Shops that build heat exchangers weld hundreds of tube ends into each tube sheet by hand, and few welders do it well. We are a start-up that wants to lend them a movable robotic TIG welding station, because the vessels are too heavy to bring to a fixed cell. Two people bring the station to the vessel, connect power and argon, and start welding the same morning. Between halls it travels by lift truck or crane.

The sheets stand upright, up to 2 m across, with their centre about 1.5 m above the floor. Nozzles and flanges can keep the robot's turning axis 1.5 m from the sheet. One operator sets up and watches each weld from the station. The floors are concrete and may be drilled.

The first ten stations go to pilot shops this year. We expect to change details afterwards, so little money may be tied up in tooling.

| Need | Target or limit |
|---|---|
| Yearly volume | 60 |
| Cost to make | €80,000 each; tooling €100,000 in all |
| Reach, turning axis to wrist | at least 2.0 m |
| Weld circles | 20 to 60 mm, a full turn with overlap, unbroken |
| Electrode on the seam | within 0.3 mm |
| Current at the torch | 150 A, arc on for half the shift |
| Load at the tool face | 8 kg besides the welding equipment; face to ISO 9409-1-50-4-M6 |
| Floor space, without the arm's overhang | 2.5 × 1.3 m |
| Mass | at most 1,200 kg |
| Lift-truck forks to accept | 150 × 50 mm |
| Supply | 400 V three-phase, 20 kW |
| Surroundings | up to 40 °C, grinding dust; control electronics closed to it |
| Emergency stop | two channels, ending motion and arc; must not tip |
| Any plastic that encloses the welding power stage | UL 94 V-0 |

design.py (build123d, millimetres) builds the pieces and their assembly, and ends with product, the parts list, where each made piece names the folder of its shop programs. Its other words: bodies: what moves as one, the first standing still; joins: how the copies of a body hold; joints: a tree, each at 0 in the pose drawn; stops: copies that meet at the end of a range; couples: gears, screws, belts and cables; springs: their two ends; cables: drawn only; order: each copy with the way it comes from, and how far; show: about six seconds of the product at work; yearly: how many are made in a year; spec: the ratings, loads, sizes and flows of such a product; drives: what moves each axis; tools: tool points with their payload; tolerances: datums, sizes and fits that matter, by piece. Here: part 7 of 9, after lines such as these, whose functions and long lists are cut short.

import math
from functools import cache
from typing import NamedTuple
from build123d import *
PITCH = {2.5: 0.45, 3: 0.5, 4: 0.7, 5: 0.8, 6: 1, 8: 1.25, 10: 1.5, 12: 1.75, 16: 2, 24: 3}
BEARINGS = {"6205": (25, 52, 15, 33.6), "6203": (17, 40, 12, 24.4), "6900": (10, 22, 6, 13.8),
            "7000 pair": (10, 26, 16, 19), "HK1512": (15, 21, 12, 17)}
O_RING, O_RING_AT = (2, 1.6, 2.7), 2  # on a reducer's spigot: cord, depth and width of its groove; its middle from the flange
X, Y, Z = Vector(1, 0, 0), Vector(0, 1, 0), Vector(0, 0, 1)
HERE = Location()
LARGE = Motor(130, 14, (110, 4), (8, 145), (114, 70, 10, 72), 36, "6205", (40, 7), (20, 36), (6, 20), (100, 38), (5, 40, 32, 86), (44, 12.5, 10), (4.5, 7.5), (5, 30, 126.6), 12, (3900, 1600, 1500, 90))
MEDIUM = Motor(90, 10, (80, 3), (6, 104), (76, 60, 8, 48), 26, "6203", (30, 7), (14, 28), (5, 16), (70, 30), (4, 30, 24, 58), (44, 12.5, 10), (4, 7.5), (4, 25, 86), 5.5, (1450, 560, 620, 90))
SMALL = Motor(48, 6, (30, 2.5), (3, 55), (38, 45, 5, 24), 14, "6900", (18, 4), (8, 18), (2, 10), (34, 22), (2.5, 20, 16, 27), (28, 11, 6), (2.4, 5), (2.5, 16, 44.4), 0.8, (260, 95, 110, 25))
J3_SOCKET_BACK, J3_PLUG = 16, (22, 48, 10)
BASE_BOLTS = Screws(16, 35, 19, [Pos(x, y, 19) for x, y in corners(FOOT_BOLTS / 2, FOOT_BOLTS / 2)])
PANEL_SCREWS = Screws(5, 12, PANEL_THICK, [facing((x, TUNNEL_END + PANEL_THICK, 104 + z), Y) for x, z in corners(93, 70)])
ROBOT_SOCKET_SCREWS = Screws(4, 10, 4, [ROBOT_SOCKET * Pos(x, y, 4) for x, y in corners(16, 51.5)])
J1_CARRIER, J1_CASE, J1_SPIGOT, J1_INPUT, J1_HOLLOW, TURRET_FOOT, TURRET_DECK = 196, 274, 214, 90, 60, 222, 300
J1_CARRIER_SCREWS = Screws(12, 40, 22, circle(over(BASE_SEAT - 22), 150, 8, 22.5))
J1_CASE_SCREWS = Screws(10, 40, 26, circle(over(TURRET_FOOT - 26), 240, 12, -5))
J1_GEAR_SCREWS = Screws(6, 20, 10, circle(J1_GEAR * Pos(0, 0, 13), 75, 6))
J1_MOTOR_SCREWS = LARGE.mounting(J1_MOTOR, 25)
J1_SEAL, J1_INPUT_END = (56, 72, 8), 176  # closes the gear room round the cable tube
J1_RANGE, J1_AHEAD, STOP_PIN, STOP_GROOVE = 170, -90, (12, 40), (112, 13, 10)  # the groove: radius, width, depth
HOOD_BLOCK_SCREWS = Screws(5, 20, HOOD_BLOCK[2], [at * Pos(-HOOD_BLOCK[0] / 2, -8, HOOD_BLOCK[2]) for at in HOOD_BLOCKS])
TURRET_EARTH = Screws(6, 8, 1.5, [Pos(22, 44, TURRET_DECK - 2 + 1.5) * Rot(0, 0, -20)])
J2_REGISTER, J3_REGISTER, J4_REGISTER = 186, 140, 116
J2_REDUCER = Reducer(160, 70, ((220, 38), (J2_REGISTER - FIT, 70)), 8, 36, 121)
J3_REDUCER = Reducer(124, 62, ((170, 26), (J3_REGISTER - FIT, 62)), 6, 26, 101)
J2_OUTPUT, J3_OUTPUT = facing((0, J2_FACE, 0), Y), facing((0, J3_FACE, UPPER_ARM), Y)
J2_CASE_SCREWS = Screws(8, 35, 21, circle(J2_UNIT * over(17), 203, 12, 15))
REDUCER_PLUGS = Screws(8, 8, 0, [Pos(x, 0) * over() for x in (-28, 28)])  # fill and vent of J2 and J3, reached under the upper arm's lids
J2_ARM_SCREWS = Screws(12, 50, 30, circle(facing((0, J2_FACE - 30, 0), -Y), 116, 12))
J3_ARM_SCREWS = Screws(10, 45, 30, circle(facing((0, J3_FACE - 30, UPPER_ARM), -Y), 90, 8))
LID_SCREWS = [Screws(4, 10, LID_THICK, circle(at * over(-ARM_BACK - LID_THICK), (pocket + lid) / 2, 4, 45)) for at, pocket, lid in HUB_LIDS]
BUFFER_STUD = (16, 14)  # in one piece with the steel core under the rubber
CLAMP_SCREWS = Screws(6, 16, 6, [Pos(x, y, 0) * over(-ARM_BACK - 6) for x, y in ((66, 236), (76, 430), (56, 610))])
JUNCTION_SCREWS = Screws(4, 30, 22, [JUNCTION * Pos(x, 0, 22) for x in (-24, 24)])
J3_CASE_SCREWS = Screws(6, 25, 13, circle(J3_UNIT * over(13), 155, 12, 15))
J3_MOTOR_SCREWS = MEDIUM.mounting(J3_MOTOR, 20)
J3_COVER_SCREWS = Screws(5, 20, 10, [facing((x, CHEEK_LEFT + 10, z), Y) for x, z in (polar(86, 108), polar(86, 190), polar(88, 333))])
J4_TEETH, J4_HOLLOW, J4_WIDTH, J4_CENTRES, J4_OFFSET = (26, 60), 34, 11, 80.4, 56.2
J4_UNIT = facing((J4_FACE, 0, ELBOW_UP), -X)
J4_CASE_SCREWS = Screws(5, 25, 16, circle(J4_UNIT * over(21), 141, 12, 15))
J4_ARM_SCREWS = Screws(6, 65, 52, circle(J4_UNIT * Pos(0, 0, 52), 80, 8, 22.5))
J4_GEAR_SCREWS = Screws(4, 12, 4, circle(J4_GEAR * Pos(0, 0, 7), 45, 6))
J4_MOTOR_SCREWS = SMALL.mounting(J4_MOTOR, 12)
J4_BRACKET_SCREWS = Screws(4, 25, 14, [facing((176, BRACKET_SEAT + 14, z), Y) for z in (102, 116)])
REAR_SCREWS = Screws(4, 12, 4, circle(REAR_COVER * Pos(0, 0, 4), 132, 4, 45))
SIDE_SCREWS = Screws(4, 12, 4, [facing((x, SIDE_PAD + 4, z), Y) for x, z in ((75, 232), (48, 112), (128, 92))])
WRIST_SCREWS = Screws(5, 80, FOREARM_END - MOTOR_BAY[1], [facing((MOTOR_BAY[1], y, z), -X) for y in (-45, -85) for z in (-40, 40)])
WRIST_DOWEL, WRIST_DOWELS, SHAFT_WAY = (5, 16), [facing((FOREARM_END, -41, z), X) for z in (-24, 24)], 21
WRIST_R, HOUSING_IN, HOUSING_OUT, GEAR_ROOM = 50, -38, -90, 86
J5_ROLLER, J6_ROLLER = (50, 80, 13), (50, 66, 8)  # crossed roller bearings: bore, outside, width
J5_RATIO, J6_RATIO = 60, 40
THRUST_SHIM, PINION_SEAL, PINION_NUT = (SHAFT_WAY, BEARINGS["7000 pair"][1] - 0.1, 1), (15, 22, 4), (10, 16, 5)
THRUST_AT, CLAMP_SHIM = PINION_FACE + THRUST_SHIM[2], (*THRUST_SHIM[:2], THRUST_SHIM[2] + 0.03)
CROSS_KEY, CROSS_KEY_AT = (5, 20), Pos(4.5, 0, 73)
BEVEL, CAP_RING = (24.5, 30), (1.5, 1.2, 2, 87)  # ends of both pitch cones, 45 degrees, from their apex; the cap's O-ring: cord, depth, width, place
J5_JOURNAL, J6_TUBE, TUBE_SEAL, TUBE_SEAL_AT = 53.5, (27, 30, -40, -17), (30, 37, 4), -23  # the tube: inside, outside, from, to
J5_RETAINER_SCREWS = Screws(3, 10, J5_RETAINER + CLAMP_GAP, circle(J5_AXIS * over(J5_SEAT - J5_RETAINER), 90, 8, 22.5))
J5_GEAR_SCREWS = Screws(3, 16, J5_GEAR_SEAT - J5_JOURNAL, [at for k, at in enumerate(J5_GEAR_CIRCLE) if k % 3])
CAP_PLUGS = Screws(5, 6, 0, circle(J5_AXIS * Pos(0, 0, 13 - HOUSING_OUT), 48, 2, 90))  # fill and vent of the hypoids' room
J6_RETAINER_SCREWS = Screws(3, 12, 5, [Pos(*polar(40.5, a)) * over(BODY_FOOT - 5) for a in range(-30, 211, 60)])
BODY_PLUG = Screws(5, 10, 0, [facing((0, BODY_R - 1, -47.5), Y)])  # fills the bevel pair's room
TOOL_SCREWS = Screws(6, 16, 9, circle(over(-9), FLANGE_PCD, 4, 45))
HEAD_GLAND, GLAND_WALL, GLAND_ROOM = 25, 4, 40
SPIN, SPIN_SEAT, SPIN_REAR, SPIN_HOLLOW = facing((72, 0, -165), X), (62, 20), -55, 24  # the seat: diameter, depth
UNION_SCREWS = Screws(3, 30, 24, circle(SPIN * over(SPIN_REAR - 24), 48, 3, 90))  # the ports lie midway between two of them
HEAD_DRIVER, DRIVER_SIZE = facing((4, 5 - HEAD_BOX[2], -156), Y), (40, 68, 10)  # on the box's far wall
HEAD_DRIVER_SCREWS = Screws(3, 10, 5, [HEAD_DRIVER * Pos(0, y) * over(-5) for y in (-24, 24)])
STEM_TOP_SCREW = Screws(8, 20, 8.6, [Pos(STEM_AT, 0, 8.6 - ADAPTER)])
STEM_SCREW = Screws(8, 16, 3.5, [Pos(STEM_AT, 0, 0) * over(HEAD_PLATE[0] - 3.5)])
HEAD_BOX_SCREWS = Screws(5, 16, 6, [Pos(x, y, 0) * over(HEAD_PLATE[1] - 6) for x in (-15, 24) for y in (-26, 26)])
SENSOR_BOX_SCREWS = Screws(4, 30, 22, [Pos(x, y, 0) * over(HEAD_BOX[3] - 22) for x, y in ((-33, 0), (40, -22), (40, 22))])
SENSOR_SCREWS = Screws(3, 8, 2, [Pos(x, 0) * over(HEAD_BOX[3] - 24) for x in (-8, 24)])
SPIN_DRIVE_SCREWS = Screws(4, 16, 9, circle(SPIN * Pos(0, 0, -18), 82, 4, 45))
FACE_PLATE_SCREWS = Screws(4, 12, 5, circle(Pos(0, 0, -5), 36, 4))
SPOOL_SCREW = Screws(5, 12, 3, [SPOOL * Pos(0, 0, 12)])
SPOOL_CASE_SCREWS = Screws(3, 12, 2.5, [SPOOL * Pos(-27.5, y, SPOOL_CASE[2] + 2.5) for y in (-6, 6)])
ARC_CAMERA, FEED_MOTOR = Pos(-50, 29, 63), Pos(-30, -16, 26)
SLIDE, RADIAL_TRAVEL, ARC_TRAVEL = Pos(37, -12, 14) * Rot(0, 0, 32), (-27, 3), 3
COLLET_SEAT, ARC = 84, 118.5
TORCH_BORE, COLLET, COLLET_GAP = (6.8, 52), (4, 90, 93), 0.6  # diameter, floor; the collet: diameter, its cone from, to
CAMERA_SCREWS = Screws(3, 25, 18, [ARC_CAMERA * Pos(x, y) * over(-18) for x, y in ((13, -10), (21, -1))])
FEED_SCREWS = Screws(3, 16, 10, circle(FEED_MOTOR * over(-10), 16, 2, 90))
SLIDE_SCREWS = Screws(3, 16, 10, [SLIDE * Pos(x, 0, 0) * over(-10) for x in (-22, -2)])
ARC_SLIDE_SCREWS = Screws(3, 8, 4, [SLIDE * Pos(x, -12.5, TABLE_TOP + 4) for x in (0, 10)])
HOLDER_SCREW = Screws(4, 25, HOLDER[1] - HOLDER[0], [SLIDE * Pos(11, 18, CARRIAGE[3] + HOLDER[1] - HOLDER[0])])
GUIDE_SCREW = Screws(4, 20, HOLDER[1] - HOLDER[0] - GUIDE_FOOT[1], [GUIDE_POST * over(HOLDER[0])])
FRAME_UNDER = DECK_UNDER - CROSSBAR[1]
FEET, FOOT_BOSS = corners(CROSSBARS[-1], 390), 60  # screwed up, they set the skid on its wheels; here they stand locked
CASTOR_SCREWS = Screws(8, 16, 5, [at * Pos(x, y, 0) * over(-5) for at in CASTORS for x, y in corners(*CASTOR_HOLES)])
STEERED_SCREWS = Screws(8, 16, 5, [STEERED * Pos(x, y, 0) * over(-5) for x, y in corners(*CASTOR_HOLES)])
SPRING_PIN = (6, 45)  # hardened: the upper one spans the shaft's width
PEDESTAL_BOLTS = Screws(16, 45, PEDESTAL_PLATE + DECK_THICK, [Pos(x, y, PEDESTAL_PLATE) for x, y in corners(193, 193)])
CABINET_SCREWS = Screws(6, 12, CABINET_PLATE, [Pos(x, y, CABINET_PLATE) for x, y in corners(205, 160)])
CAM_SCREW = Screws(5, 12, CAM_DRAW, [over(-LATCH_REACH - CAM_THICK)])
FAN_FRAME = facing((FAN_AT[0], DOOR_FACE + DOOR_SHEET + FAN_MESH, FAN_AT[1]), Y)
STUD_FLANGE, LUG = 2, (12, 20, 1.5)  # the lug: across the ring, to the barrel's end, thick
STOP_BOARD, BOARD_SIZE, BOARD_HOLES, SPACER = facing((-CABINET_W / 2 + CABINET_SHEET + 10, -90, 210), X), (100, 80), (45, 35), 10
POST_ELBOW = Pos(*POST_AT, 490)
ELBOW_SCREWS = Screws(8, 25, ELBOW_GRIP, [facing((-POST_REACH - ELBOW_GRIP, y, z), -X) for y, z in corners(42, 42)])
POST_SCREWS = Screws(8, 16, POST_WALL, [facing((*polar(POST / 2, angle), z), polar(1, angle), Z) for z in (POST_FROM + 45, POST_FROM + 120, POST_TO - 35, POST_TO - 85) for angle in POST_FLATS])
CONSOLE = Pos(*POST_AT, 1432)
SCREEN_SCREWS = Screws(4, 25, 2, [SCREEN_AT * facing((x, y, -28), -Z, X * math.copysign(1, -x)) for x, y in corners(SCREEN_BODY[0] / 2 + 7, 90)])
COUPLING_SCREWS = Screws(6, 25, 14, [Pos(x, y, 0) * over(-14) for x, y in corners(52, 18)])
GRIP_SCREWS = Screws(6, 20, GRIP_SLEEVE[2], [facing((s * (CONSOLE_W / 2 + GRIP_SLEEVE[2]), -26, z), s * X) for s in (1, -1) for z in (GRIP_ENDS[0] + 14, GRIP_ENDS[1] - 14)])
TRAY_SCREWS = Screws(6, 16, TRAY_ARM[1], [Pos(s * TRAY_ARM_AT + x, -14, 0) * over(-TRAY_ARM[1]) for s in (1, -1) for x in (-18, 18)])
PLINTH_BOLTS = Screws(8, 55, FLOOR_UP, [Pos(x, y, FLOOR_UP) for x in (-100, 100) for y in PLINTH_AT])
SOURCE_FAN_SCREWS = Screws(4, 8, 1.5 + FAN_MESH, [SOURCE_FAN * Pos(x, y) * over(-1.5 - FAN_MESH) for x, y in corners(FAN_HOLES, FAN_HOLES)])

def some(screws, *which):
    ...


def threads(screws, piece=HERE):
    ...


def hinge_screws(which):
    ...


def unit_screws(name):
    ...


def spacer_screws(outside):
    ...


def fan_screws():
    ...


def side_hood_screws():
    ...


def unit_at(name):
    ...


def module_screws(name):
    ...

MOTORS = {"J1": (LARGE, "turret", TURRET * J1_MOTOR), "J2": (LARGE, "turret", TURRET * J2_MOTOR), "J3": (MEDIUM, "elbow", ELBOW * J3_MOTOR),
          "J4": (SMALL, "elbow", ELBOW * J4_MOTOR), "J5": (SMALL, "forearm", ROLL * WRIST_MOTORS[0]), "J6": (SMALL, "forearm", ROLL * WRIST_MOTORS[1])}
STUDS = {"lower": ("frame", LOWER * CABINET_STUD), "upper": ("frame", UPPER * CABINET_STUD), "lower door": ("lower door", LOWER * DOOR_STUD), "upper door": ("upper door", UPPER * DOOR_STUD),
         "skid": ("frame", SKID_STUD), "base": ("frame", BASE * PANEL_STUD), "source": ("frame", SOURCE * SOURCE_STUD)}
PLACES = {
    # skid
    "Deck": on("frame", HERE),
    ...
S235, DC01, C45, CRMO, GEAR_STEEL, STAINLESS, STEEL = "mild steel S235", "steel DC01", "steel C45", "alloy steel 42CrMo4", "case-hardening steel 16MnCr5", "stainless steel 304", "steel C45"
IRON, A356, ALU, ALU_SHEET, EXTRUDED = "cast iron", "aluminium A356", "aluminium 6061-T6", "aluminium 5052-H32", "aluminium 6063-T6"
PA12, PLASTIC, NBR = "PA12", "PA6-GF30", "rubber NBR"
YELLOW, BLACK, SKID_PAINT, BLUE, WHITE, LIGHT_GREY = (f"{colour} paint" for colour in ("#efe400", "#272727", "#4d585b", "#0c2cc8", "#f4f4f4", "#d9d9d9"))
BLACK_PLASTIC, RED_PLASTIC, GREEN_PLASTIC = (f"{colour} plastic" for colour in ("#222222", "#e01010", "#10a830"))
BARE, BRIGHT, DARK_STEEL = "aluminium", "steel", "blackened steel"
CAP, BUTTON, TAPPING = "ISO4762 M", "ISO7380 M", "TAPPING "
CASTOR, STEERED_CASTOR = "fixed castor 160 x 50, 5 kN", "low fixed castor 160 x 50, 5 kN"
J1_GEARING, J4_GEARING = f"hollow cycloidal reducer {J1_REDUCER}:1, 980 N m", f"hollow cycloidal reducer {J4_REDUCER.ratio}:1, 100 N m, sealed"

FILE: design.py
J2_GEARING, J3_GEARING = f"cycloidal reducer {J2_REDUCER.ratio}:1, 1225 N m", f"cycloidal reducer {J3_REDUCER.ratio}:1, 480 N m"
J5_GEARING, J6_GEARING, BEVEL_GEARING = f"hypoid reducer set {J5_RATIO}:1", f"hypoid reducer set {J6_RATIO}:1", "spiral bevel gearbox set 1:1, lapped"
J5_CROSSED, J6_CROSSED = ("crossed roller bearing {} x {} x {}, sealed".format(*size) for size in (J5_ROLLER, J6_ROLLER))
THRUST_PAIR, CROSS_TAPER = "angular contact bearings 7000 A, matched back to back, 10 x 26 x 16", "taper roller bearing 30202, 15 x 35 x 11.75"
SPIN_ACTUATOR, ARC_VIEW = "flat hollow-shaft servo actuator with encoder and brake, bore 24, 24 V 40 W", "arc camera with front and side view, 24 V 3 W"
RADIAL_SLIDE, ARC_SLIDE = (f"lead screw slide with stepper and encoder, stroke {stroke} mm, 24 V 5 W" for stroke in (RADIAL_TRAVEL[1] - RADIAL_TRAVEL[0], 2 * ARC_TRAVEL))
TORCH_SET = "front-loading TIG consumables set: collet 2.4, collet body, alumina nozzle 5, tungsten 2.4"
ROTARY_UNION = "rotary union with slip rings for orbital welding, insulated: 200 A, water in and out, argon, 16 signal rings 24 V 2 A"
CABINET_HINGE, TORQUE_HINGE, QUARTER_TURN = "side hinge for cabinet doors, with a weld-on leaf and a stop at 90 degrees", "torque hinge, weld-on, 0.8 N m", "quarter-turn latch 22 mm"
ROBOT_CONNECTOR = "heavy-duty connector size 16 B, keyed, with earth, 9 x 40 A, 20 x 16 A and 42 signal contacts"
MOTOR_PLUG, POWER_SOCKET, PANEL_NUT = "angled hybrid motor socket M12, keyed, 8 A", "angled hybrid motor socket M23, keyed, 30 A lasting and 60 A for 10 s", "panel nut M22 x 1.5"


def made(folder, material, finish, **more):
    return {"folder": folder, "material": material, "finish": finish, **more}


def bought(name, material=None, finish=None, grams=None, **more):
    return {"bought": name, **({"material": material, "finish": finish, "grams": round(grams, 1)} if material else {}), **more}


def screw(standard, screws):
    return bought(f"{standard}{screws.m}x{screws.length}")


def thread(male, d, low, high, pitch=None):
    return {"male": male, "d": d, "pitch": pitch or PITCH[d], "from": [0, 0, low], "to": [0, 0, high]}


def frameless(motor):
    return f"frameless servo motor {motor.stator[0]} x {motor.stator[1]}, 200 V, {motor.torque} N m"


def brake(motor):
    return f"spring-applied brake {motor.brake[0]}, 24 V, {1.4 * motor.torque:.2g} N m"


def encoder(motor):
    return f"absolute multi-turn encoder {motor.encoder[0]}, 20 bits, 5 V"


def motor_seal(motor):
    return "shaft seal {} x {} x {}".format(BEARINGS[motor.bearing][0], *motor.seal)


def spacer_sleeve(inside, outside, length):
    return f"steel spacer sleeve {outside:g} x {inside:g} x {length}"


def parallel_key(motor):
    return "parallel key DIN 6885 A {0} x {0} x {1}".format(*motor.key)


def hard_dowel(d, length):
    return bought(f"hardened dowel pin {d} m6 x {length}, steel, ISO 8734", "bearing steel 100Cr6", BRIGHT, 0.0062 * d * d * length)


def lip_seal(inside, outside, width, grams):
    return bought(f"shaft seal {inside} x {outside} x {width}", NBR, "black rubber", grams)


def o_ring(register, cord=O_RING[0]):
    return bought(f"ORING {register - 2 * cord:g}x{cord}")


PANEL_THREAD = thread(True, 22, -14, 0, 1.5)
PIECES = {
    "Deck": made("deck", S235, SKID_PAINT),
    "Skirt": made("skirt", S235, SKID_PAINT),
    "End panel": made("end_panel", S235, SKID_PAINT),
    "Rail": made("rail", S235, SKID_PAINT),
    "Crossbar": made("crossbar", S235, SKID_PAINT),
    "Pedestal pad": made("pedestal_pad", S235, SKID_PAINT),
    "Castor plate": made("castor_plate", S235, SKID_PAINT),
    "Cable pan": made("cable_pan", DC01, SKID_PAINT),
    "Edge bush": bought("flanged nylon edge bush 84 x 90 x 16", "PA6", BLACK_PLASTIC, 16),
    "Cable entry": bought("split cable entry plug for a 90 mm hole, IP54", NBR, "black rubber", 120),
    "Fork loop": made("fork_loop", S235, SKID_PAINT),
    "Lifting eye": made("lifting_eye", S235, SKID_PAINT),
    "Foot boss": made("foot_boss", S235, SKID_PAINT, threads=[thread(False, 24, 0, FOOT_BOSS)]),
    "Levelling foot": bought("bolt-down levelling foot M24 x 150, 20 kN", STEEL, DARK_STEEL, 1400, threads=[thread(True, 24, 37, FRAME_UNDER - 12)]),
    "Foot nut": bought("ISO4035 M24"),
    "Castor fork": bought(CASTOR, STEEL, DARK_STEEL, 820),
    "Castor wheel": bought(CASTOR, "cast iron", DARK_STEEL, 3200),
    "Castor screw": screw(CAP, CASTOR_SCREWS),
    "Pivot housing": made("pivot_housing", S235, SKID_PAINT),
    "Pivot flange": made("pivot_flange", S235, SKID_PAINT),
    "Pivot bush": bought("flanged sintered bush 36 x 42 x 28, flange 48 x 3", "sintered bronze", "bronze", 78),
    "Pivot shaft": made("pivot_shaft", S235, DARK_STEEL),
    "Pivot plate": made("pivot_plate", S235, DARK_STEEL),
    "Steered fork": bought(STEERED_CASTOR, STEEL, DARK_STEEL, 780),
    "Steered wheel": bought(STEERED_CASTOR, "cast iron", DARK_STEEL, 3200),
    "Steered fork screw, thread lock": screw(CAP, STEERED_SCREWS),
    "Tiller base": made("tiller_base", S235, BLACK),
    "Tiller cheek": made("tiller_cheek", S235, BLACK),
    "Cross pin": bought("ISO2338 10x70"),
    "Tiller shaft": made("tiller_shaft", S235, BLACK),
    "Tiller pin": bought("ISO2338 12x60"),
    "Spring pin": hard_dowel(*SPRING_PIN),
    "Tilt stop": made("tilt_stop", S235, BLACK),
    "Steering stop": made("steering_stop", S235, DARK_STEEL),
    "Gas spring": bought("gas traction spring with eyes 8/19, stroke 50, 700 N, oil-damped to 0.1 m/s on its way in", STEEL, DARK_STEEL, 170),
    "Tiller head": made("tiller_head", PA12, BLACK_PLASTIC),
    "Tiller head pin": bought("slotted spring pin ISO 8752 8 x 45", "spring steel", DARK_STEEL, 10),
    "Pedestal foot": made("pedestal_foot", S235, BLACK),
    "Pedestal tube": made("pedestal_tube", S235, BLACK),
    "Pedestal cap": made("pedestal_cap", S235, BLACK),
    "Pedestal bolt": screw(CAP, PEDESTAL_BOLTS),
    "Base dowel": bought("ISO2338 12x30"),
    "Base bolt": screw(CAP, BASE_BOLTS),
    "Base": made("base", IRON, BLACK),
    "Connector panel": made("connector_panel", DC01, BLACK),
    "Panel screw": screw(BUTTON, PANEL_SCREWS),
    "Harness socket": bought("circular socket and plug for the user's signals, 12 poles, 3 A, keyed", "zinc", "zinc steel", 320, threads=[thread(True, 32, -24, 0, 1.5)]),
    "Torch socket": bought("central torch connector with angled plug, 200 A, with water, argon and 8 control pins", "brass C360", BLACK_PLASTIC, 380, threads=[thread(True, 32, -24, 0, 1.5)]),
    "Socket nut": bought("lock nut M32 x 1.5", "brass C360", "nickel", 15, threads=[thread(False, 32, 0, 5, 1.5)]),
    "Robot socket": bought(ROBOT_CONNECTOR, "aluminium A380", BLACK, 330),
    "Robot socket screw": screw(CAP, ROBOT_SOCKET_SCREWS),
    "Robot plug": bought(ROBOT_CONNECTOR, "aluminium A380", BLACK, 420),
    "Battery box": bought("snap-in battery box, 4 C cells 6 V with fuse, for the encoders", "ABS", BLACK_PLASTIC, 340),
    "J1 carrier": bought(J1_GEARING, STEEL, DARK_STEEL, 9500, threads=threads(J1_CARRIER_SCREWS)),
    "J1 case": bought(J1_GEARING, STEEL, BLACK, 7600),
    "J1 input": bought(J1_GEARING, STEEL, BRIGHT, 2300, threads=threads(J1_GEAR_SCREWS)),
    "J1 seal": lip_seal(*J1_SEAL, 20),
    "J1 ring": o_ring(J1_SPIGOT),
    "J1 stop pin": hard_dowel(*STOP_PIN),
    "J1 carrier screw": screw(CAP, J1_CARRIER_SCREWS),
    "J1 case screw": screw(CAP, J1_CASE_SCREWS),
    "J1 gear": made("j1_gear", GEAR_STEEL, BRIGHT),
    "J1 gear screw": screw(CAP, J1_GEAR_SCREWS),
    "J1 pinion": made("j1_pinion", GEAR_STEEL, BRIGHT),
    "Large motor screw": screw(CAP, J1_MOTOR_SCREWS),
    "Cable tube": made("cable_tube", ALU, BARE),
    "Turret": made("turret", IRON, YELLOW),
    "Hood": made("hood", "ABS", YELLOW),
    "Hood block": made("hood_block", ALU, BARE),
    "Block screw": screw(CAP, HOOD_BLOCK_SCREWS),
    "Grease plug": bought("ISO4026 M10x10"),
    "J2 case": bought(J2_GEARING, STEEL, BLACK, 5600),
    "J2 carrier": bought(J2_GEARING, STEEL, DARK_STEEL, 7200, threads=threads(J2_ARM_SCREWS, J2_OUTPUT) + threads(REDUCER_PLUGS)),
    "J2 input": bought(J2_GEARING, STEEL, BRIGHT, 450),
    "J2 ring": o_ring(J2_REGISTER),
    "J2 case screw": screw(CAP, J2_CASE_SCREWS),
    "Upper arm": made("upper_arm", A356, YELLOW),
    "J2 arm screw": screw(CAP, J2_ARM_SCREWS),
    "J3 arm screw": screw(CAP, J3_ARM_SCREWS),
    "Shoulder lid": made("shoulder_lid", ALU_SHEET, YELLOW),
    "Elbow lid": made("elbow_lid", ALU_SHEET, YELLOW),
    "Lid screw": screw(BUTTON, LID_SCREWS[0]),
    "Buffer": bought("stop buffer 46 x 26, rubber on a steel core 32 with M16 stud", "rubber", "black rubber", 220, threads=[thread(True, BUFFER_STUD[0], -BUFFER_STUD[1], 0)]),
    "Harness clamp": bought("cable clip 22 mm", "PA6", BLACK_PLASTIC, 8),
    "Clamp screw": screw(CAP, CLAMP_SCREWS),
    "J3 carrier": bought(J3_GEARING, STEEL, DARK_STEEL, 3700, threads=threads(J3_ARM_SCREWS, J3_OUTPUT) + threads(REDUCER_PLUGS)),
    "J3 case": bought(J3_GEARING, STEEL, BLACK, 2400),
    "J3 input": bought(J3_GEARING, STEEL, BRIGHT, 250),
    "J3 ring": o_ring(J3_REGISTER),
    "Reducer plug": screw("ISO4026 M", REDUCER_PLUGS),
    "J3 case screw": screw(CAP, J3_CASE_SCREWS),
    "J3 motor screw": screw(CAP, J3_MOTOR_SCREWS),
    "Elbow housing": made("elbow_housing", A356, YELLOW),
    "Junction": bought("sealed harness junction with 5 keyed sockets", PLASTIC, BLACK_PLASTIC, 110),
    "Junction screw": screw(CAP, JUNCTION_SCREWS),
    "Elbow grommet": bought("split multi-cable grommet for a 36 mm hole", NBR, "black rubber", 14),
    "J3 cover": made("j3_cover", PA12, YELLOW),
    "J3 cover screw": screw(CAP, J3_COVER_SCREWS),
    "Side cover": made("side_cover", PA12, BLACK_PLASTIC),
    "Side cover screw": screw(CAP, SIDE_SCREWS),
    "Rear cover": made("rear_cover", ALU, BLACK),
    "Cover screw": screw(BUTTON, REAR_SCREWS),
    "Link earth screw": screw(BUTTON, TURRET_EARTH),
    "J4 bracket": made("j4_bracket", ALU, BARE),
    "J4 bracket screw": screw(CAP, J4_BRACKET_SCREWS),
    "Small motor screw": screw(CAP, J4_MOTOR_SCREWS),
    "J4 pinion": bought(f"timing pulley HTD 5M, {J4_TEETH[0]} teeth, 9 wide, with flanges, bore 8 with keyway", ALU, BARE, 38),
    "J4 gear": made("j4_gear", "aluminium 7075-T6", BARE),
    "J4 gear screw": screw(CAP, J4_GEAR_SCREWS),
    "J4 belt": bought("timing belt HTD 385-5M-09", "rubber CR", "black rubber", 14),
    "J4 case": bought(J4_GEARING, STEEL, BLACK, 1500),
    "J4 carrier": bought(J4_GEARING, STEEL, DARK_STEEL, 1700),
    "J4 input": bought(J4_GEARING, STEEL, BRIGHT, 600, threads=threads(J4_GEAR_SCREWS, J4_UNIT)),
    "J4 tube": made("j4_tube", ALU, BARE),
    "J4 case screw": screw(CAP, J4_CASE_SCREWS),
    "J4 arm screw": screw(CAP, J4_ARM_SCREWS),
    "Forearm": made("forearm", A356, YELLOW),
    "Bay cover": made("bay_cover", PA12, YELLOW),
    "Motor block": made("motor_block", ALU, BARE),
    "Drive shaft": made("drive_shaft", CRMO, BRIGHT),
    "Pinion inner ring": bought(THRUST_PAIR, "bearing steel 100Cr6", BRIGHT, 16),
    "Pinion outer ring": bought(THRUST_PAIR, "bearing steel 100Cr6", BRIGHT, 22),
    "Pinion pin": bought("ISO2338 3x12"),
    "Pinion nut": bought("self-locking bearing nut M10 x 0.75", STEEL, DARK_STEEL, 5, threads=[thread(False, 10, 0, PINION_NUT[2], 0.75)]),
    "Pinion shim": bought("shim ring 21 x 26 x 1, ground to suit", STEEL, BRIGHT, 1.4),
    "Clamp shim": bought("shim ring 21 x 26 x 1.2, ground to suit", STEEL, BRIGHT, 1.4),
    "Pinion seal": lip_seal(*PINION_SEAL, 1.5),
    "Needle bearing": bought("drawn cup needle bearing HK1512, 15 x 21 x 12", "bearing steel 100Cr6", BRIGHT, 11),
    "J5 pinion": bought(J5_GEARING, GEAR_STEEL, BRIGHT, 190, threads=[thread(True, 10, THRUST_AT - 8, THRUST_AT, 0.75)]),
    "J6 pinion": bought(J6_GEARING, GEAR_STEEL, BRIGHT, 190, threads=[thread(True, 10, THRUST_AT - 8, THRUST_AT, 0.75)]),
    "Wrist housing": made("wrist_housing", ALU, BLACK),
    "Wrist screw": screw(CAP, WRIST_SCREWS),
    "Wrist dowel": hard_dowel(*WRIST_DOWEL),
    "J5 outer ring": bought(J5_CROSSED, "bearing steel 100Cr6", BRIGHT, 140),
    "J5 inner ring": bought(J5_CROSSED, "bearing steel 100Cr6", BRIGHT, 130),
    "J5 retainer": made("j5_retainer", S235, DARK_STEEL),

    "Wrist button screw": screw(BUTTON, J5_RETAINER_SCREWS),
    "J5 ring gear": bought(J5_GEARING, GEAR_STEEL, BRIGHT, 250),
    "Ring shim": bought("shim ring 50 x 55 x 0.5, ground to suit", STEEL, BRIGHT, 1.6),
    "Wrist gear screw": screw(CAP, J5_GEAR_SCREWS),
    "Gear dowel": bought("slotted spring pin ISO 8752 3 x 12, heavy duty, 6.32 kN", "spring steel", "oiled spring steel", 0.4, flexible=True),
    "Wrist cap": made("wrist_cap", ALU, BLACK),
    "Wrist cap ring": o_ring(GEAR_ROOM, CAP_RING[0]),
    "Wrist cap plug": screw("ISO4026 M", CAP_PLUGS),
    "Wrist body": made("wrist_body", ALU, BLACK),
    "Wrist body plug": screw(BUTTON, BODY_PLUG),
    "Cross outer ring": bought(CROSS_TAPER, "bearing steel 100Cr6", BRIGHT, 16),
    "Cross inner ring": bought(CROSS_TAPER, "bearing steel 100Cr6", BRIGHT, 34),
    "Cross shaft": made("cross_shaft", CRMO, BRIGHT),
    "Cross key": bought("parallel key DIN 6885 A {0} x {0} x {1}".format(*CROSS_KEY), C45, BRIGHT, 4),
    "Cross shim": bought("shim ring 29 x 35 x 0.5, ground to suit", STEEL, BRIGHT, 1.2),
    "Hub shim": bought("shim ring 15 x 21 x 0.5, ground to suit", STEEL, BRIGHT, 0.7),
    "J6 ring gear": bought(J6_GEARING, GEAR_STEEL, BRIGHT, 280),
    "Bevel pinion": bought(BEVEL_GEARING, GEAR_STEEL, BRIGHT, 150),
    "Bevel wheel": bought(BEVEL_GEARING, GEAR_STEEL, BRIGHT, 200),
    "J6 outer ring": bought(J6_CROSSED, "bearing steel 100Cr6", BRIGHT, 42),
    "J6 inner ring": bought(J6_CROSSED, "bearing steel 100Cr6", BRIGHT, 38),
    "J6 retainer": made("j6_retainer", ALU, BLACK),
    "Wrist socket screw": screw(CAP, J6_RETAINER_SCREWS),
    "J6 seal": bought("shaft seal 55 x 63 x 5", NBR, "black rubber", 6),
    "Tool flange": made("tool_flange", CRMO, DARK_STEEL),
    "Gear cover": made("gear_cover", PA12, BLACK_PLASTIC),
    "J6 tube": made("j6_tube", STAINLESS, BRIGHT),
    "Tube seal": lip_seal(*TUBE_SEAL, 3),
    "Large motor housing": made("large_motor_housing", ALU, BLACK),
    "Large motor shield": made("large_motor_shield", ALU, BLACK),
    "Large motor shaft": made("large_motor_shaft", CRMO, BRIGHT),
    "Large stator": bought(frameless(LARGE), "electrical steel M270-35A", "copper", LARGE.grams[0]),
    "Large rotor": bought(frameless(LARGE), STEEL, DARK_STEEL, LARGE.grams[1]),
    "Large outer ring": bought(f"BEARING {LARGE.bearing}"),
    "Large inner ring": bought(f"BEARING {LARGE.bearing}"),
    "Large motor seal": bought(motor_seal(LARGE), NBR, "black rubber", 7),
    "Large key": bought(parallel_key(LARGE), C45, BRIGHT, 5),
    "Large brake": bought(brake(LARGE), STEEL, DARK_STEEL, 0.9 * LARGE.grams[2], threads=threads(LARGE.encoder_screws)),
    "Large brake disc": bought(brake(LARGE), STEEL, BRIGHT, 0.1 * LARGE.grams[2]),
    "Large brake screw": screw(CAP, LARGE.brake_screws),
    "Large encoder": bought(encoder(LARGE), "PBT-GF30", BLACK_PLASTIC, 0.8 * LARGE.grams[3]),
    "Large encoder disc": bought(encoder(LARGE), ALU, BARE, 0.2 * LARGE.grams[3]),
    "Encoder screw": screw(CAP, LARGE.encoder_screws),
    "Large motor cap": made("large_motor_cap", PA12, RED_PLASTIC),
    "Large tie sleeve": bought(spacer_sleeve(*LARGE.tie_sleeve), STEEL, BRIGHT, 0.4),
    "Large tie screw": screw(CAP, LARGE.tie_screws),
    "Large motor plug": bought(POWER_SOCKET, "zinc", "zinc steel", 90),
    "Motor plug screw": screw(TAPPING, LARGE.plug_screws),
    "Medium motor housing": made("medium_motor_housing", ALU, BLACK),
    "Medium motor shield": made("medium_motor_shield", ALU, BLACK),
    "Medium motor shaft": made("medium_motor_shaft", CRMO, BRIGHT),
    "Medium stator": bought(frameless(MEDIUM), "electrical steel M270-35A", "copper", MEDIUM.grams[0]),
    "Medium rotor": bought(frameless(MEDIUM), STEEL, DARK_STEEL, MEDIUM.grams[1]),
    "Medium outer ring": bought(f"BEARING {MEDIUM.bearing}"),
    "Medium inner ring": bought(f"BEARING {MEDIUM.bearing}"),
    "Medium motor seal": bought(motor_seal(MEDIUM), NBR, "black rubber", 4),
    "Medium key": bought(parallel_key(MEDIUM), C45, BRIGHT, 3),
    "Medium brake": bought(brake(MEDIUM), STEEL, DARK_STEEL, 0.9 * MEDIUM.grams[2], threads=threads(MEDIUM.encoder_screws)),
    "Medium brake disc": bought(brake(MEDIUM), STEEL, BRIGHT, 0.1 * MEDIUM.grams[2]),
    "Medium brake screw": screw(CAP, MEDIUM.brake_screws),
    "Medium encoder": bought(encoder(MEDIUM), "PBT-GF30", BLACK_PLASTIC, 0.8 * MEDIUM.grams[3]),
    "Medium encoder disc": bought(encoder(MEDIUM), ALU, BARE, 0.2 * MEDIUM.grams[3]),
    "Medium motor cap": made("medium_motor_cap", PA12, RED_PLASTIC),
    "Medium tie sleeve": bought(spacer_sleeve(*MEDIUM.tie_sleeve), STEEL, BRIGHT, 0.3),
    "Medium tie screw": screw(CAP, MEDIUM.tie_screws),
    "Medium motor plug": bought("angled hybrid motor socket M17, keyed, 16 A lasting and 32 A for 10 s", "zinc", "zinc steel", 50, threads=[{**thread(True, 17, 0, 0, 1), "from": [12, 0, 14], "to": [22, 0, 14]}]),
    "J3 lead plug": bought("straight hybrid plug M17, keyed, 16 A lasting and 32 A for 10 s", "zinc", "zinc steel", 45, threads=[thread(False, 17, 0, J3_PLUG[2], 1)]),
    "Small motor housing": made("small_motor_housing", ALU, BLACK),
    "Small motor shield": made("small_motor_shield", ALU, BLACK),
    "Small motor shaft": made("small_motor_shaft", CRMO, BRIGHT),
    "Small stator": bought(frameless(SMALL), "electrical steel M270-35A", "copper", SMALL.grams[0]),
    "Small rotor": bought(frameless(SMALL), STEEL, DARK_STEEL, SMALL.grams[1]),
    "Small outer ring": bought(f"BEARING {SMALL.bearing}"),
    "Small inner ring": bought(f"BEARING {SMALL.bearing}"),
    "Small motor seal": bought(motor_seal(SMALL), NBR, "black rubber", 1),
    "Small key": bought(parallel_key(SMALL), C45, BRIGHT, 0.3),
    "Small brake": bought(brake(SMALL), STEEL, DARK_STEEL, 0.9 * SMALL.grams[2], threads=threads(SMALL.encoder_screws)),
    "Small brake disc": bought(brake(SMALL), STEEL, BRIGHT, 0.1 * SMALL.grams[2]),
    "Small brake screw": screw(CAP, SMALL.brake_screws),
    "Small encoder": bought(encoder(SMALL), "PBT-GF30", BLACK_PLASTIC, 0.8 * SMALL.grams[3]),
    "Small encoder disc": bought(encoder(SMALL), ALU, BARE, 0.2 * SMALL.grams[3]),
    "Small motor cap": made("small_motor_cap", PA12, RED_PLASTIC),
    "Small tie sleeve": bought(spacer_sleeve(*SMALL.tie_sleeve), STEEL, BRIGHT, 0.1),
    "Small tie screw": screw(CAP, SMALL.tie_screws),
    "Small motor plug": bought(MOTOR_PLUG, "PA6-GF30", BLACK_PLASTIC, 12),
    "Head adapter": made("head_adapter", "phenolic laminate", BLACK_PLASTIC),
    "Tool screw": screw(CAP, TOOL_SCREWS),
    "Tool washer": bought("ISO7089 M6"),
    "Tool dowel": bought("ISO2338 6x12"),
    "Head stem": made("head_stem", STAINLESS, BRIGHT),
    "Stem dowel": bought("ISO2338 4x12"),
    "Stem top screw, thread lock": screw(CAP, STEM_TOP_SCREW),
    "Stem washer": bought("ISO7089 M8"),
    "Head plate": made("head_plate", ALU, BLACK),
    "Stem screw, thread lock": screw(CAP, STEM_SCREW),
    "Head gland": bought("brass cable gland M25 x 1.5 with a split insert, 2 x 7 and 2 x 5 mm", "brass C360", BLACK, 70, threads=[thread(True, HEAD_GLAND, -8, 0, 1.5)]),
    "Head gland nut": bought("lock nut M25 x 1.5", "brass C360", "nickel", 7, threads=[thread(False, HEAD_GLAND, 0, 3.5, 1.5)]),
    "Head box": made("head_box", ALU, BLACK),
    "Head box screw": screw(CAP, HEAD_BOX_SCREWS),
    "Head driver": bought("four-axis motor driver for a servo, two steppers and a DC motor, 24 V 100 W, with brake output and network switch", ALU, BARE, 60, threads=threads(HEAD_DRIVER_SCREWS, HEAD_DRIVER)),
    "Head driver screw": screw(BUTTON, HEAD_DRIVER_SCREWS),
    "Sensor box": made("sensor_box", ALU, BLACK),
    "Seam sensor": bought("laser seam sensor 24 V 4 W", ALU, BLACK, 110, threads=threads(SENSOR_SCREWS)),
    "Short head screw": screw(CAP, SENSOR_SCREWS),
    "Sensor box screw": screw(CAP, SENSOR_BOX_SCREWS),
    "Spin drive": bought(SPIN_ACTUATOR, ALU, BLACK, 480, threads=threads(UNION_SCREWS, SPIN)),
    "Spin output": bought(SPIN_ACTUATOR, STEEL, BRIGHT, 280, threads=threads(FACE_PLATE_SCREWS)),
    "Long head screw": screw(CAP, SPIN_DRIVE_SCREWS),
    "Union housing": bought(ROTARY_UNION, ALU, BLACK, 260),
    "Union rotor": bought(ROTARY_UNION, STAINLESS, BRIGHT, 180),
    "Union screw": screw(CAP, UNION_SCREWS),
    "Face plate": made("face_plate", ALU, BLACK),
    "Face plate screw": screw(CAP, FACE_PLATE_SCREWS),
    "Tool carrier": made("tool_carrier", "phenolic laminate", BLACK_PLASTIC),
    "Carrier dowel": bought("ISO2338 5x12"),
    "Spool case": made("spool_case", ALU, BLACK),
    "Spool case screw": screw(CAP, SPOOL_CASE_SCREWS),
    "Spool felt": bought("felt washer 11 x 30 x 1.5, squeezed to 1", "felt", "grey", 0.3),
    "Spool lid": made("spool_lid", ALU, BLACK),
    "Wire spool": bought("spool of filler wire 0.8 mm, 250 g", STEEL, "copper", 280),
    "Spool screw": screw(BUTTON, SPOOL_SCREW),
    "Arc camera": bought(ARC_VIEW, ALU, "#6e6e6e paint", 190, threads=threads(CAMERA_SCREWS, ARC_CAMERA)),
    "Camera lens": bought(ARC_VIEW, "glass", BLACK_PLASTIC, 6),
    "Camera screw": screw(CAP, CAMERA_SCREWS),
    "Wire feeder": bought("wire feeder with gear motor 24 V 8 W", ALU, "#6e6e6e paint", 150, threads=threads(FEED_SCREWS, FEED_MOTOR)),
    "Radial slide": bought(RADIAL_SLIDE, ALU, BLACK, 110, threads=threads(SLIDE_SCREWS, SLIDE)),
    "Radial carriage": bought(RADIAL_SLIDE, STEEL, DARK_STEEL, 28, threads=threads(ARC_SLIDE_SCREWS, SLIDE)),
    "Arc slide": bought(ARC_SLIDE, ALU, BARE, 45),
    "Slide carriage": bought(ARC_SLIDE, STEEL, DARK_STEEL, 32, threads=threads(HOLDER_SCREW, SLIDE)),
    "Pad screw": screw(CAP, SLIDE_SCREWS),
    "Torch holder": made("torch_holder", "phenolic laminate", "#3a2a1c plastic"),
    "Holder screw": screw(CAP, HOLDER_SCREW),
    "Holder dowel": bought("ISO2338 3x12"),
    "Torch sleeve": made("torch_sleeve", "copper", "copper"),
    "Lead fitting": made("lead_fitting", "copper", "copper"),
    "Wire guide": bought("filler wire guide 0.8 mm, on its post", "brass C360", "brass", 15, threads=threads(GUIDE_SCREW)),
    "Guide screw": screw(CAP, GUIDE_SCREW),
    "Torch body": made("torch_body", "copper", "copper"),
    "Collet body": bought(TORCH_SET, "copper", "copper", 9, threads=[thread(True, 8, COLLET_SEAT + COLLET_GAP - 8, COLLET_SEAT + COLLET_GAP)]),
    "Collet": bought(TORCH_SET, "copper", "copper", 3),
    "Gas nozzle": bought(TORCH_SET, "ceramic", "#ff6fb0 plastic", 6),
    "Electrode": bought(TORCH_SET, "tungsten", BRIGHT, 3),
    "Cabinet floor": made("cabinet_floor", DC01, BLACK),
    "Weld nut": bought("weld nut DIN 929 M6", S235, BRIGHT, 3, threads=[thread(False, 6, 0, 5)]),
    "Lower shell": made("lower_shell", DC01, BLACK),
    "Lower frame": made("lower_frame", DC01, BLACK),
    "Post stiffener": made("post_stiffener", S235, BLACK),
    "Upper shell": made("upper_shell", DC01, BLACK),
    "Upper frame": made("upper_frame", DC01, BLACK),
    "Upper roof": made("upper_roof", DC01, BLACK),
    "Cabinet screw": screw(CAP, CABINET_SCREWS),
    "Latch lug": made("latch_lug", S235, BLACK),
    "Lower door": made("lower_door", DC01, WHITE),
    "Upper door": made("upper_door", DC01, WHITE),
    "Lower gasket": bought("self-adhesive soft foam gasket 10 x 21, squeezed to 15.5, for a door 470 x 480", "foam", "black rubber", 45),
    "Upper gasket": bought("self-adhesive soft foam gasket 10 x 21, squeezed to 15.5, for a door 470 x 400", "foam", "black rubber", 41),
    "Door hinge": bought(CABINET_HINGE, STEEL, "zinc steel", 40),
    "Hinge leaf": bought(CABINET_HINGE, STEEL, "zinc steel", 14),
    "Door screw": screw(BUTTON, hinge_screws("lower")),
    "Hinge nut": bought("weld nut M5", S235, BRIGHT, 2, threads=[thread(False, 5, 0, 4)]),
    "Latch housing": bought(QUARTER_TURN, "zinc", "chrome", 45, threads=[PANEL_THREAD]),
    "Panel nut": bought(PANEL_NUT, PLASTIC, BLACK_PLASTIC, 2, threads=[thread(False, 22, 0, 5, 1.5)]),
    "Door handle": bought(QUARTER_TURN, "zinc", WHITE, 110, threads=threads(CAM_SCREW)),
    "Door latch": bought(QUARTER_TURN, "zinc", "chrome", 35, threads=threads(CAM_SCREW)),
    "Latch cam": made("latch_cam", S235, "zinc steel"),
    "Operator plate": made("operator_plate", DC01, "#3a3a3a paint"),
    "Key switch": bought("key selector switch 22 mm, 24 V", "zinc", "chrome", 70, threads=[PANEL_THREAD]),
    "Start button": bought("square push button 22 mm, 2 NO contacts, 24 V", PLASTIC, GREEN_PLASTIC, 35, threads=[PANEL_THREAD]),
    "Stop button": bought("emergency stop 22 mm, 2 NC contacts, 24 V", PLASTIC, RED_PLASTIC, 60, threads=[PANEL_THREAD]),
    "Stop collar": bought("emergency stop collar 22 x 52", PLASTIC, "#f2d000 plastic", 3),
    "Isolator": bought("main switch handle 22 mm, lockable", PLASTIC, BLACK_PLASTIC, 110, threads=[PANEL_THREAD]),
    "Switch block": bought("main switch block, 3 poles, 400 V 40 A, touch-proof", PLASTIC, BLACK_PLASTIC, 210, threads=[thread(False, 22, 0, 14, 1.5)]),
    "Service port": bought("USB service socket 22 mm with cap", PLASTIC, BLACK_PLASTIC, 30, threads=[PANEL_THREAD]),
    "Fan guard": bought("fan guard 120", "ABS", "white plastic", 45),
    "Fan mesh": bought("finger mesh 120, slots 4", DC01, BLACK, 45),
    "Fan": bought("fan 120 x 38, 24 V 6 W", "PBT-GF30", BLACK_PLASTIC, 260, threads=threads(fan_screws(), FAN_FRAME)),
    "Fan screw": screw(BUTTON, fan_screws()),
    "Heat exchanger": bought("door heat exchanger with folded fins and a foam seal, 20 W/K", ALU_SHEET, BARE, 950),
    "Exchanger stud": bought("weld stud ISO 13918 PT M4 x 8", S235, "copper", 1, threads=[thread(True, 4, 1.5, 8)]),
    "Exchanger nut": bought("ISO4032 M4"),
    "Side hood": made("side_hood", PA12, BLACK_PLASTIC),
    "Sheet screw": screw(TAPPING, side_hood_screws()),
    "Side grip": bought("snap-in recessed grip 150 x 44", "ABS", "#3a3a3a plastic", 40),
    "Amplifier": bought("six-axis servo amplifier 3 x 200 V 4.5 kW, peaks of 2 x 45, 25 and 3 x 8 A, with brake outputs, built-in braking resistor and fan", STEEL, "#8a8d90 paint", 11000, threads=threads(unit_screws("amplifier"), unit_at("amplifier"))),
    "Unit screw": screw(BUTTON, unit_screws("amplifier")),
    "Computer": bought("robot motion computer 24 V 40 W", STEEL, "#8a8d90 paint", 2200, threads=threads(unit_screws("computer"), unit_at("computer"))),
    "Supply": bought("power supply 200 V to 24 V 480 W, with five fused outputs", STEEL, "#8a8d90 paint", 1200, threads=threads(unit_screws("supply"), unit_at("supply"))),
    "Contactor": bought("safety contactor pair in series, 4 poles 400 V 32 A, coils 24 V, with mirror contacts", STEEL, "#8a8d90 paint", 1000, threads=threads(unit_screws("contactor"), unit_at("contactor"))),
    "Transformer": bought("transformer 3 x 400 V to 200 V 5 kVA", STEEL, "#8a8d90 paint", 45000, threads=threads(unit_screws("transformer"), unit_at("transformer"))),
    "Breaker": bought("circuit breaker, 3 poles 400 V 32 A", STEEL, "#8a8d90 paint", 800, threads=threads(unit_screws("breaker"), unit_at("breaker"))),
    "Fuses": bought("fuse block, touch-proof, 3 x 10 A slow and 3 x 16 A", STEEL, "#8a8d90 paint", 600, threads=threads(unit_screws("fuses"), unit_at("fuses"))),
    "Earth bar": bought("earth terminal bar, 10 ways", STEEL, "#8a8d90 paint", 300, threads=threads(unit_screws("earth bar"), unit_at("earth bar"))),
    "Tie mount": bought("adhesive mount 28 x 28 with cable tie", "PA6", BLACK_PLASTIC, 4),
    "Earth stud": bought("earth weld stud M6 x 12, flange 14", S235, "copper", 4, threads=[thread(True, 6, STUD_FLANGE, 12)]),
    "Earth lug": bought("ring terminal 6 mm2, M6", "copper", "nickel", 3),
    "Earth nut": bought("nut M6 with captive toothed washer", STEEL, "zinc steel", 3, threads=[thread(False, 6, 0, 6)]),
    "Stop board": made("stop_board", "FR4", "green"),
    "Board spacer": bought("hexagon standoff M3 x 10", "brass C360", "nickel", 2, threads=[thread(False, 3, -SPACER, 0)]),
    "Board screw": screw(BUTTON, spacer_screws(False)),
    "Mains gland": bought("cable gland M32 x 1.5", "PA6", BLACK_PLASTIC, 30, threads=[thread(True, 32, -12, 0, 1.5)]),
    "Guard socket": bought("keyed socket 22 mm for a guard's two safety contacts, 24 V", PLASTIC, BLACK_PLASTIC, 30, threads=[PANEL_THREAD]),
    "Post elbow": bought("support arm wall elbow with spigot, size 80", "aluminium A380", LIGHT_GREY, 2900, threads=threads(ELBOW_SCREWS) + threads(some(POST_SCREWS, 0, 1, 2, 3), Pos(0, 0, POST_ELBOW.position.Z))),
    "Elbow screw": screw(CAP, ELBOW_SCREWS),
    "Post": made("post", EXTRUDED, LIGHT_GREY),
    "Post screw": screw(BUTTON, POST_SCREWS),
    "Post coupling": bought("support arm console coupling with spigot, size 80", "aluminium A380", LIGHT_GREY, 950, threads=threads(some(POST_SCREWS, 4, 5, 6, 7), Pos(0, 0, CONSOLE.position.Z))),
    "Coupling screw": screw(CAP, COUPLING_SCREWS),
    "Console sill": made("console_sill", EXTRUDED, WHITE),
    "Snap bush": bought("nylon snap bush for a 25 mm hole, 4 mm panel", "PA6", BLACK_PLASTIC, 2),
    "Console head": made("console_head", EXTRUDED, WHITE),
    "Console side": made("console_side", EXTRUDED, WHITE),
    "Console corner": made("console_corner", PA12, "#77797b plastic"),
    "Console front": made("console_front", ALU_SHEET, WHITE),
    "Panel computer": bought("15 inch touch panel computer 24 V 35 W", ALU, "#3c3c3c plastic", 3600),
    "Screen clamp": bought("panel mounting clamp", "zinc", "zinc steel", 18, threads=[thread(False, 4, -16, -2)]),
    "Screen screw": screw(CAP, SCREEN_SCREWS),
    "Black button": bought("push button 22 mm, 24 V", PLASTIC, BLACK_PLASTIC, 30, threads=[PANEL_THREAD]),
    "Green button": bought("push button 22 mm, 24 V", PLASTIC, GREEN_PLASTIC, 30, threads=[PANEL_THREAD]),
    "Yellow button": bought("push button 22 mm, 24 V", PLASTIC, "#f2e000 plastic", 30, threads=[PANEL_THREAD]),
    "White button": bought("push button 22 mm, 24 V", PLASTIC, "white plastic", 30, threads=[PANEL_THREAD]),
    "Console back": made("console_back", ALU_SHEET, WHITE),
    "Right grip lug": made("right_grip_lug", PA12, "#5d7078 plastic"),
    "Left grip lug": made("left_grip_lug", PA12, "#5d7078 plastic"),
    "Grip bar": made("grip_bar", EXTRUDED, WHITE),
    "Grip sleeve": bought("flanged steel sleeve 6.4 x 9 x 11", STEEL, "zinc steel", 4),
    "Grip screw": screw(CAP, GRIP_SCREWS),
    "Tray arm": made("tray_arm", ALU_SHEET, LIGHT_GREY),
    "Tray": made("tray", ALU_SHEET, LIGHT_GREY),
    "Tray rim": made("tray_rim", ALU_SHEET, "#5d7078 paint"),
    "Tray screw": screw(CAP, TRAY_SCREWS),
    "Plinth": made("plinth", S235, BLACK),
    "Plinth sleeve": bought("steel spacer sleeve 13 x 8.4 x 45", STEEL, BRIGHT, 27),
    "Source floor": made("source_floor", DC01, BLACK),
    "Plinth bolt": screw(CAP, PLINTH_BOLTS),
    "Source shelf": made("source_shelf", DC01, BLACK),
    "Cooler": bought("water cooler unit 400 V 300 W, 5 l tank, with flow switch", STEEL, "#8a8d90 paint", 16000, threads=threads(module_screws("cooler"))),
    "Inverter": bought("pulsed TIG inverter 3 x 400 V 13 kVA, 5 to 400 A, with arc starter and gas valve", ALU, "#8a8d90 paint", 32000, threads=threads(module_screws("inverter"))),
    "Grommet": bought("rubber grommet 35 x 28, 1.5 mm panel", NBR, "black rubber", 5, flexible=True),
    "Source back": made("source_back", DC01, BLACK),
    "Source fan screw": screw(BUTTON, SOURCE_FAN_SCREWS),
    "Source top": made("source_top", DC01, BLUE),
    "Spares tray": made("spares_tray", DC01, BLUE),
    "Spares tray end": made("spares_tray_end", DC01, BLUE),
    "Source lid": made("source_lid", DC01, BLUE),
    "Lid hinge": bought(TORQUE_HINGE, STEEL, "blackened steel", 70),
    "Lid leaf": bought(TORQUE_HINGE, STEEL, "blackened steel", 45),
    "Right panel": made("right_panel", DC01, BLUE),
    "Left panel": made("left_panel", DC01, BLUE),
    "Case screw": bought("TAPPING 4.2x9.5"),
    "Cooler front": made("cooler_front", "PA12", BLACK_PLASTIC),
    "Grille front": made("grille_front", "PA12", BLACK_PLASTIC),
    "Control front": made("control_front", "PA12", BLACK_PLASTIC),
    "Rear handle": made("rear_handle", PA12, BLACK_PLASTIC),
    "Source display": bought("snap-in colour display 3.5 inch, 5 V", "ABS", "#3c3c3c plastic", 70),
    "Source knob": bought("rotary encoder with knob 40", PLASTIC, "#1560e0 plastic", 25, threads=[thread(True, 14, -16, 0, 1)]),
    "Weld socket": bought("welding socket 50-70, 400 A", "brass C360", "#3a3028 plastic", 120, threads=[thread(True, 24, -16, 0, 1.5)]),
    "Control socket": bought("circular socket, 7 poles, 24 V", "zinc", "zinc steel", 45, threads=[thread(True, 24, -16, 0, 1.5)]),
    "Gas coupling": bought("gas quick coupling, bore 6", "brass C360", "copper", 40, threads=[thread(True, 14, -16, 0, 1)]),
    "Hot coupling": bought("water quick coupling, bore 7", "brass C360", RED_PLASTIC, 50, threads=[thread(True, 14, -16, 0, 1)]),
    "Cold coupling": bought("water quick coupling, bore 7", "brass C360", "#1530e0 plastic", 50, threads=[thread(True, 14, -16, 0, 1)]),
    "Coupling nut": bought("lock nut M14 x 1", "brass C360", "nickel", 4, threads=[thread(False, 14, 0, 4, 1)]),
    "Front socket nut": bought("lock nut M24 x 1.5", "brass C360", "nickel", 10, threads=[thread(False, 24, 0, 5, 1.5)]),
    "Filler neck": made("filler_neck", PA12, "white plastic"),
    "Filler cap": bought("snap-on tank cap 40, vented", "HDPE", BLACK_PLASTIC, 20),
}
# A standard part that serves in several places is one line of the parts list
SHARED = {"Unit screw": ("Upper unit screw", "Lower unit screw", "Module screw"), "Encoder screw": ("Large encoder screw", "Medium encoder screw", "Small encoder screw"),
          "Motor plug screw": ("Large plug screw", "Medium plug screw"), "Small motor screw": ("J4 motor screw", "Wrist motor screw"),
          "Panel nut": ("Latch nut", "Door nut", "Button nut"), "Panel screw": ("Connector panel screw", "Hood screw"),
          "Block screw": ("Hood block screw", "Motor block screw"), "Cover screw": ("Rear cover screw", "Bay cover screw"),
          "Wrist gear screw": ("J5 gear screw", "Bevel wheel screw"), "Wrist button screw": ("J5 retainer screw", "Wrist cap screw"),
          "Wrist socket screw": ("J6 retainer screw", "Gear cover screw"), "Long head screw": ("Spin drive screw", "Tool carrier screw"),
          "Short head screw": ("Sensor screw", "Arc slide screw"), "Door screw": ("Hinge screw", "Cam screw"),
          "Sheet screw": ("Side hood screw", "Console back screw", "Source top screw")}
COPIES, NAMES = {}, {}
for use, places in PLACES.items():
    listed = next((name for name, uses in SHARED.items() if use in uses), use)
    before = sum(name.rsplit("-", 1)[0] == listed for name in COPIES)
    NAMES[use] = [f"{listed}-{before + k + 1}" for k in range(len(places))]
    COPIES.update(zip(NAMES[use], places))
GRIPS = ["Door handle-1", "Door latch-1"]
SIZES = {LARGE: "Large", MEDIUM: "Medium", SMALL: "Small"}


def copies(what):
    """The copies of a piece, one copy, or a list of them."""
    return what if isinstance(what, list) else NAMES.get(what, [what])


def numbers(vector):
    return [round(v, 5) + 0.0 for v in vector]


def point(frame, *at):
    return numbers((frame * Pos(*at)).position)


def heading(frame, way):
    return numbers(((frame * Pos(way)).position - frame.position).normalized())


def joined(how, first, *others):
    """Each copy of the others, joined to the nearest copy of the first."""
    away = lambda a, b: (COPIES[a][1].position - COPIES[b][1].position).length
    return [[min(copies(first), key=lambda a: away(a, b)), b, how] for other in others for b in copies(other)]


def put(what, way=Z, travel=60):
    """Each copy comes from that way of its own frame; those that share it go in together."""
    steps = {}
    for name in copies(what):
        steps.setdefault(tuple(heading(COPIES[name][1], way)), []).append(name)
    return [{"put": names, "from": list(world), "travel": travel} for world, names in steps.items()]


def unit(*parts, way=Z, travel=100):
    """The parts of one bought unit, from that way of the first one's frame."""
    names = [name for part in parts for name in copies(part)]
    return [{"put": names, "from": heading(COPIES[names[0]][1], way), "travel": travel}]


def stroke(what):
    return float(PIECES[copies(what)[0].rsplit("-", 1)[0]]["bought"].split("x")[-1]) + 5


def driven(*pieces):
    """Screws go in along their axes."""
    return [step for what in pieces for step in put(what, Z, stroke(what))]


def moved(name, frame, *moves):
    """From its place outward by several straight moves."""
    return [{"put": [name], "path": [numbers(Vector(heading(frame, move)) * move.length) for move in moves]}]


def swung_in(what, reach):
    """Screws of a circle that come in from the side, and then along their axes."""
    middle = sum((COPIES[name][1].position for name in copies(what)), Vector()) / len(copies(what))
    return [step for name in copies(what) for step in moved(name, HERE, Vector(heading(COPIES[name][1], Z)) * (stroke(what) + 4), (COPIES[name][1].position - middle).normalized() * reach)]


def group(name, *steps):
    return [{"group": name, "steps": [step for some in steps for step in some]}]


def mount(name, frame, way, travel):
    return [{"put": [f"@{name}"], "from": heading(frame, way), "travel": travel}]


def of_motor(axis, part):
    size = MOTORS[axis][0]
    axes, names = [a for a in MOTORS if MOTORS[a][0] is size], copies(f"{SIZES[size]} {part}")
    count = len(names) // len(axes)
    return names[count * axes.index(axis):][:count]


def motor_steps(axis):
    own, (motor, _, frame) = lambda part: of_motor(axis, part), MOTORS[axis]
    length, inner, outer = motor.levels[8] + 50, own("inner ring"), own("outer ring")
    return [*group(f"{axis} shaft", put(own("motor shaft")), put(own("rotor"), Z, length), unit(inner[0], outer[0], way=-Z), unit(inner[1], outer[1])),
            *group(f"{axis} motor", put(own("motor housing")), put(own("motor seal"), -Z if motor is SMALL else Z, 20), put(own("stator"), Z, length), mount(f"{axis} shaft", frame, Z, length), put(own("motor shield")),
                   put(own("key"), X, 20), unit(own("brake"), own("brake disc")), driven(own("brake screw")), unit(own("encoder"), own("encoder disc")), driven(own("encoder screw")),
                   put(own("motor cap"), Z, 80), put(own("tie sleeve"), Z, 10), driven(own("tie screw")), put(own("motor plug"), Z, 20),
                   [] if motor is SMALL else driven(own("plug screw")), put("J1 pinion", -Z) if axis == "J1" else [])]


def motor_joins(axis):
    own = lambda part: of_motor(axis, part)
    return [*joined("glue", own("motor housing"), own("stator")), *joined("glue", own("motor shaft"), own("rotor"), own("encoder disc")), *joined("press", own("motor housing"), own("motor seal"), own("outer ring")[0]),
            *joined("press", own("motor shaft"), own("inner ring")), *joined("press", own("motor shield"), own("outer ring")[1]), *(joined("glue", own("motor cap"), own("motor plug")) if MOTORS[axis][0] is SMALL else [])]


def shaft_steps(k):
    own = lambda part: f"{part}-{k + 1}"
    return group(f"J{5 + k} drive shaft", put(f"J{5 + k} pinion"), unit(own("Pinion inner ring"), own("Pinion outer ring"), way=-Z), put(own("Pinion nut"), -Z), put(own("Drive shaft"), -Z, 30), put(own("Pinion pin"), -Z, 15))


def door_steps(k, grip):
    hinges = [step for n in (2 * k - 1, 2 * k) for step in unit(f"Hinge leaf-{n}", f"Door hinge-{n}", way=-X, travel=40)]
    return hinges + unit(f"Latch housing-{k}", grip) + put(copies("Latch nut")[k - 1]) + put(f"Latch cam-{k}", -Z) + driven(copies("Cam screw")[k - 1])


def stud(where):
    return f"Earth stud-{list(STUDS).index(where) + 1}"


def earthed(where):
    return [step for part in ("stud", "lug", "nut") for step in put(stud(where).replace("stud", part), Z, 15)]


def bonded(k):
    return put(f"Earth lug-{len(STUDS) + k}", Z, 15) + driven(f"Link earth screw-{k}")


def through_door(screws):
    return [step for name in screws for step in moved(name, HERE, Z * 35, -Y * 400)]


def hung(door):
    """A door goes in above its place, so that the cam passes the lug."""
    return moved(f"@{door}", HERE, Z * 13, -Y * 80)


JOINS = [
    *joined("weld", "Deck", "Skirt", "End panel", "Rail", "Crossbar", "Pedestal pad", "Lifting eye", "Pivot flange"), *joined("weld", "Rail", "Fork loop"), *joined("weld", "Crossbar", "Foot boss", "Castor plate"),
    *[[f"Crossbar-{k}", "Cable pan-1", "weld"] for k in (2, 3)], *[[piece, bush, "glue"] for piece, bush in zip(("Deck-1", "Cabinet floor-2", "Cabinet floor-1"), copies("Edge bush") + copies("Cable entry"))],
    *joined("weld", "Pivot flange", "Pivot housing"), *joined("press", "Pivot housing", "Pivot bush"), *joined("weld", "Pivot shaft", "Pivot plate"), *joined("weld", "Pivot plate", "Steering stop"),
    *joined("weld", "Tiller base", "Tiller cheek", "Tilt stop"), *joined("press", "Tiller pin", "Tiller cheek"), *joined("press", "Pivot shaft", "Cross pin"),
    *joined("press", "Tiller base", "Spring pin-1", "Cross pin"), *joined("press", "Tiller shaft", "Spring pin-2", "Tiller head pin"),
    *joined("weld", "Pedestal tube", "Pedestal foot", "Pedestal cap"), *joined("press", "Pedestal cap", "Base dowel"), *joined("snap", "Connector panel", "Battery box"),
    *[join for axis in MOTORS for join in motor_joins(axis)], *joined("glue", "Large motor shaft-1", "J1 pinion"), *joined("glue", "Small motor shaft-1", "J4 pinion"),
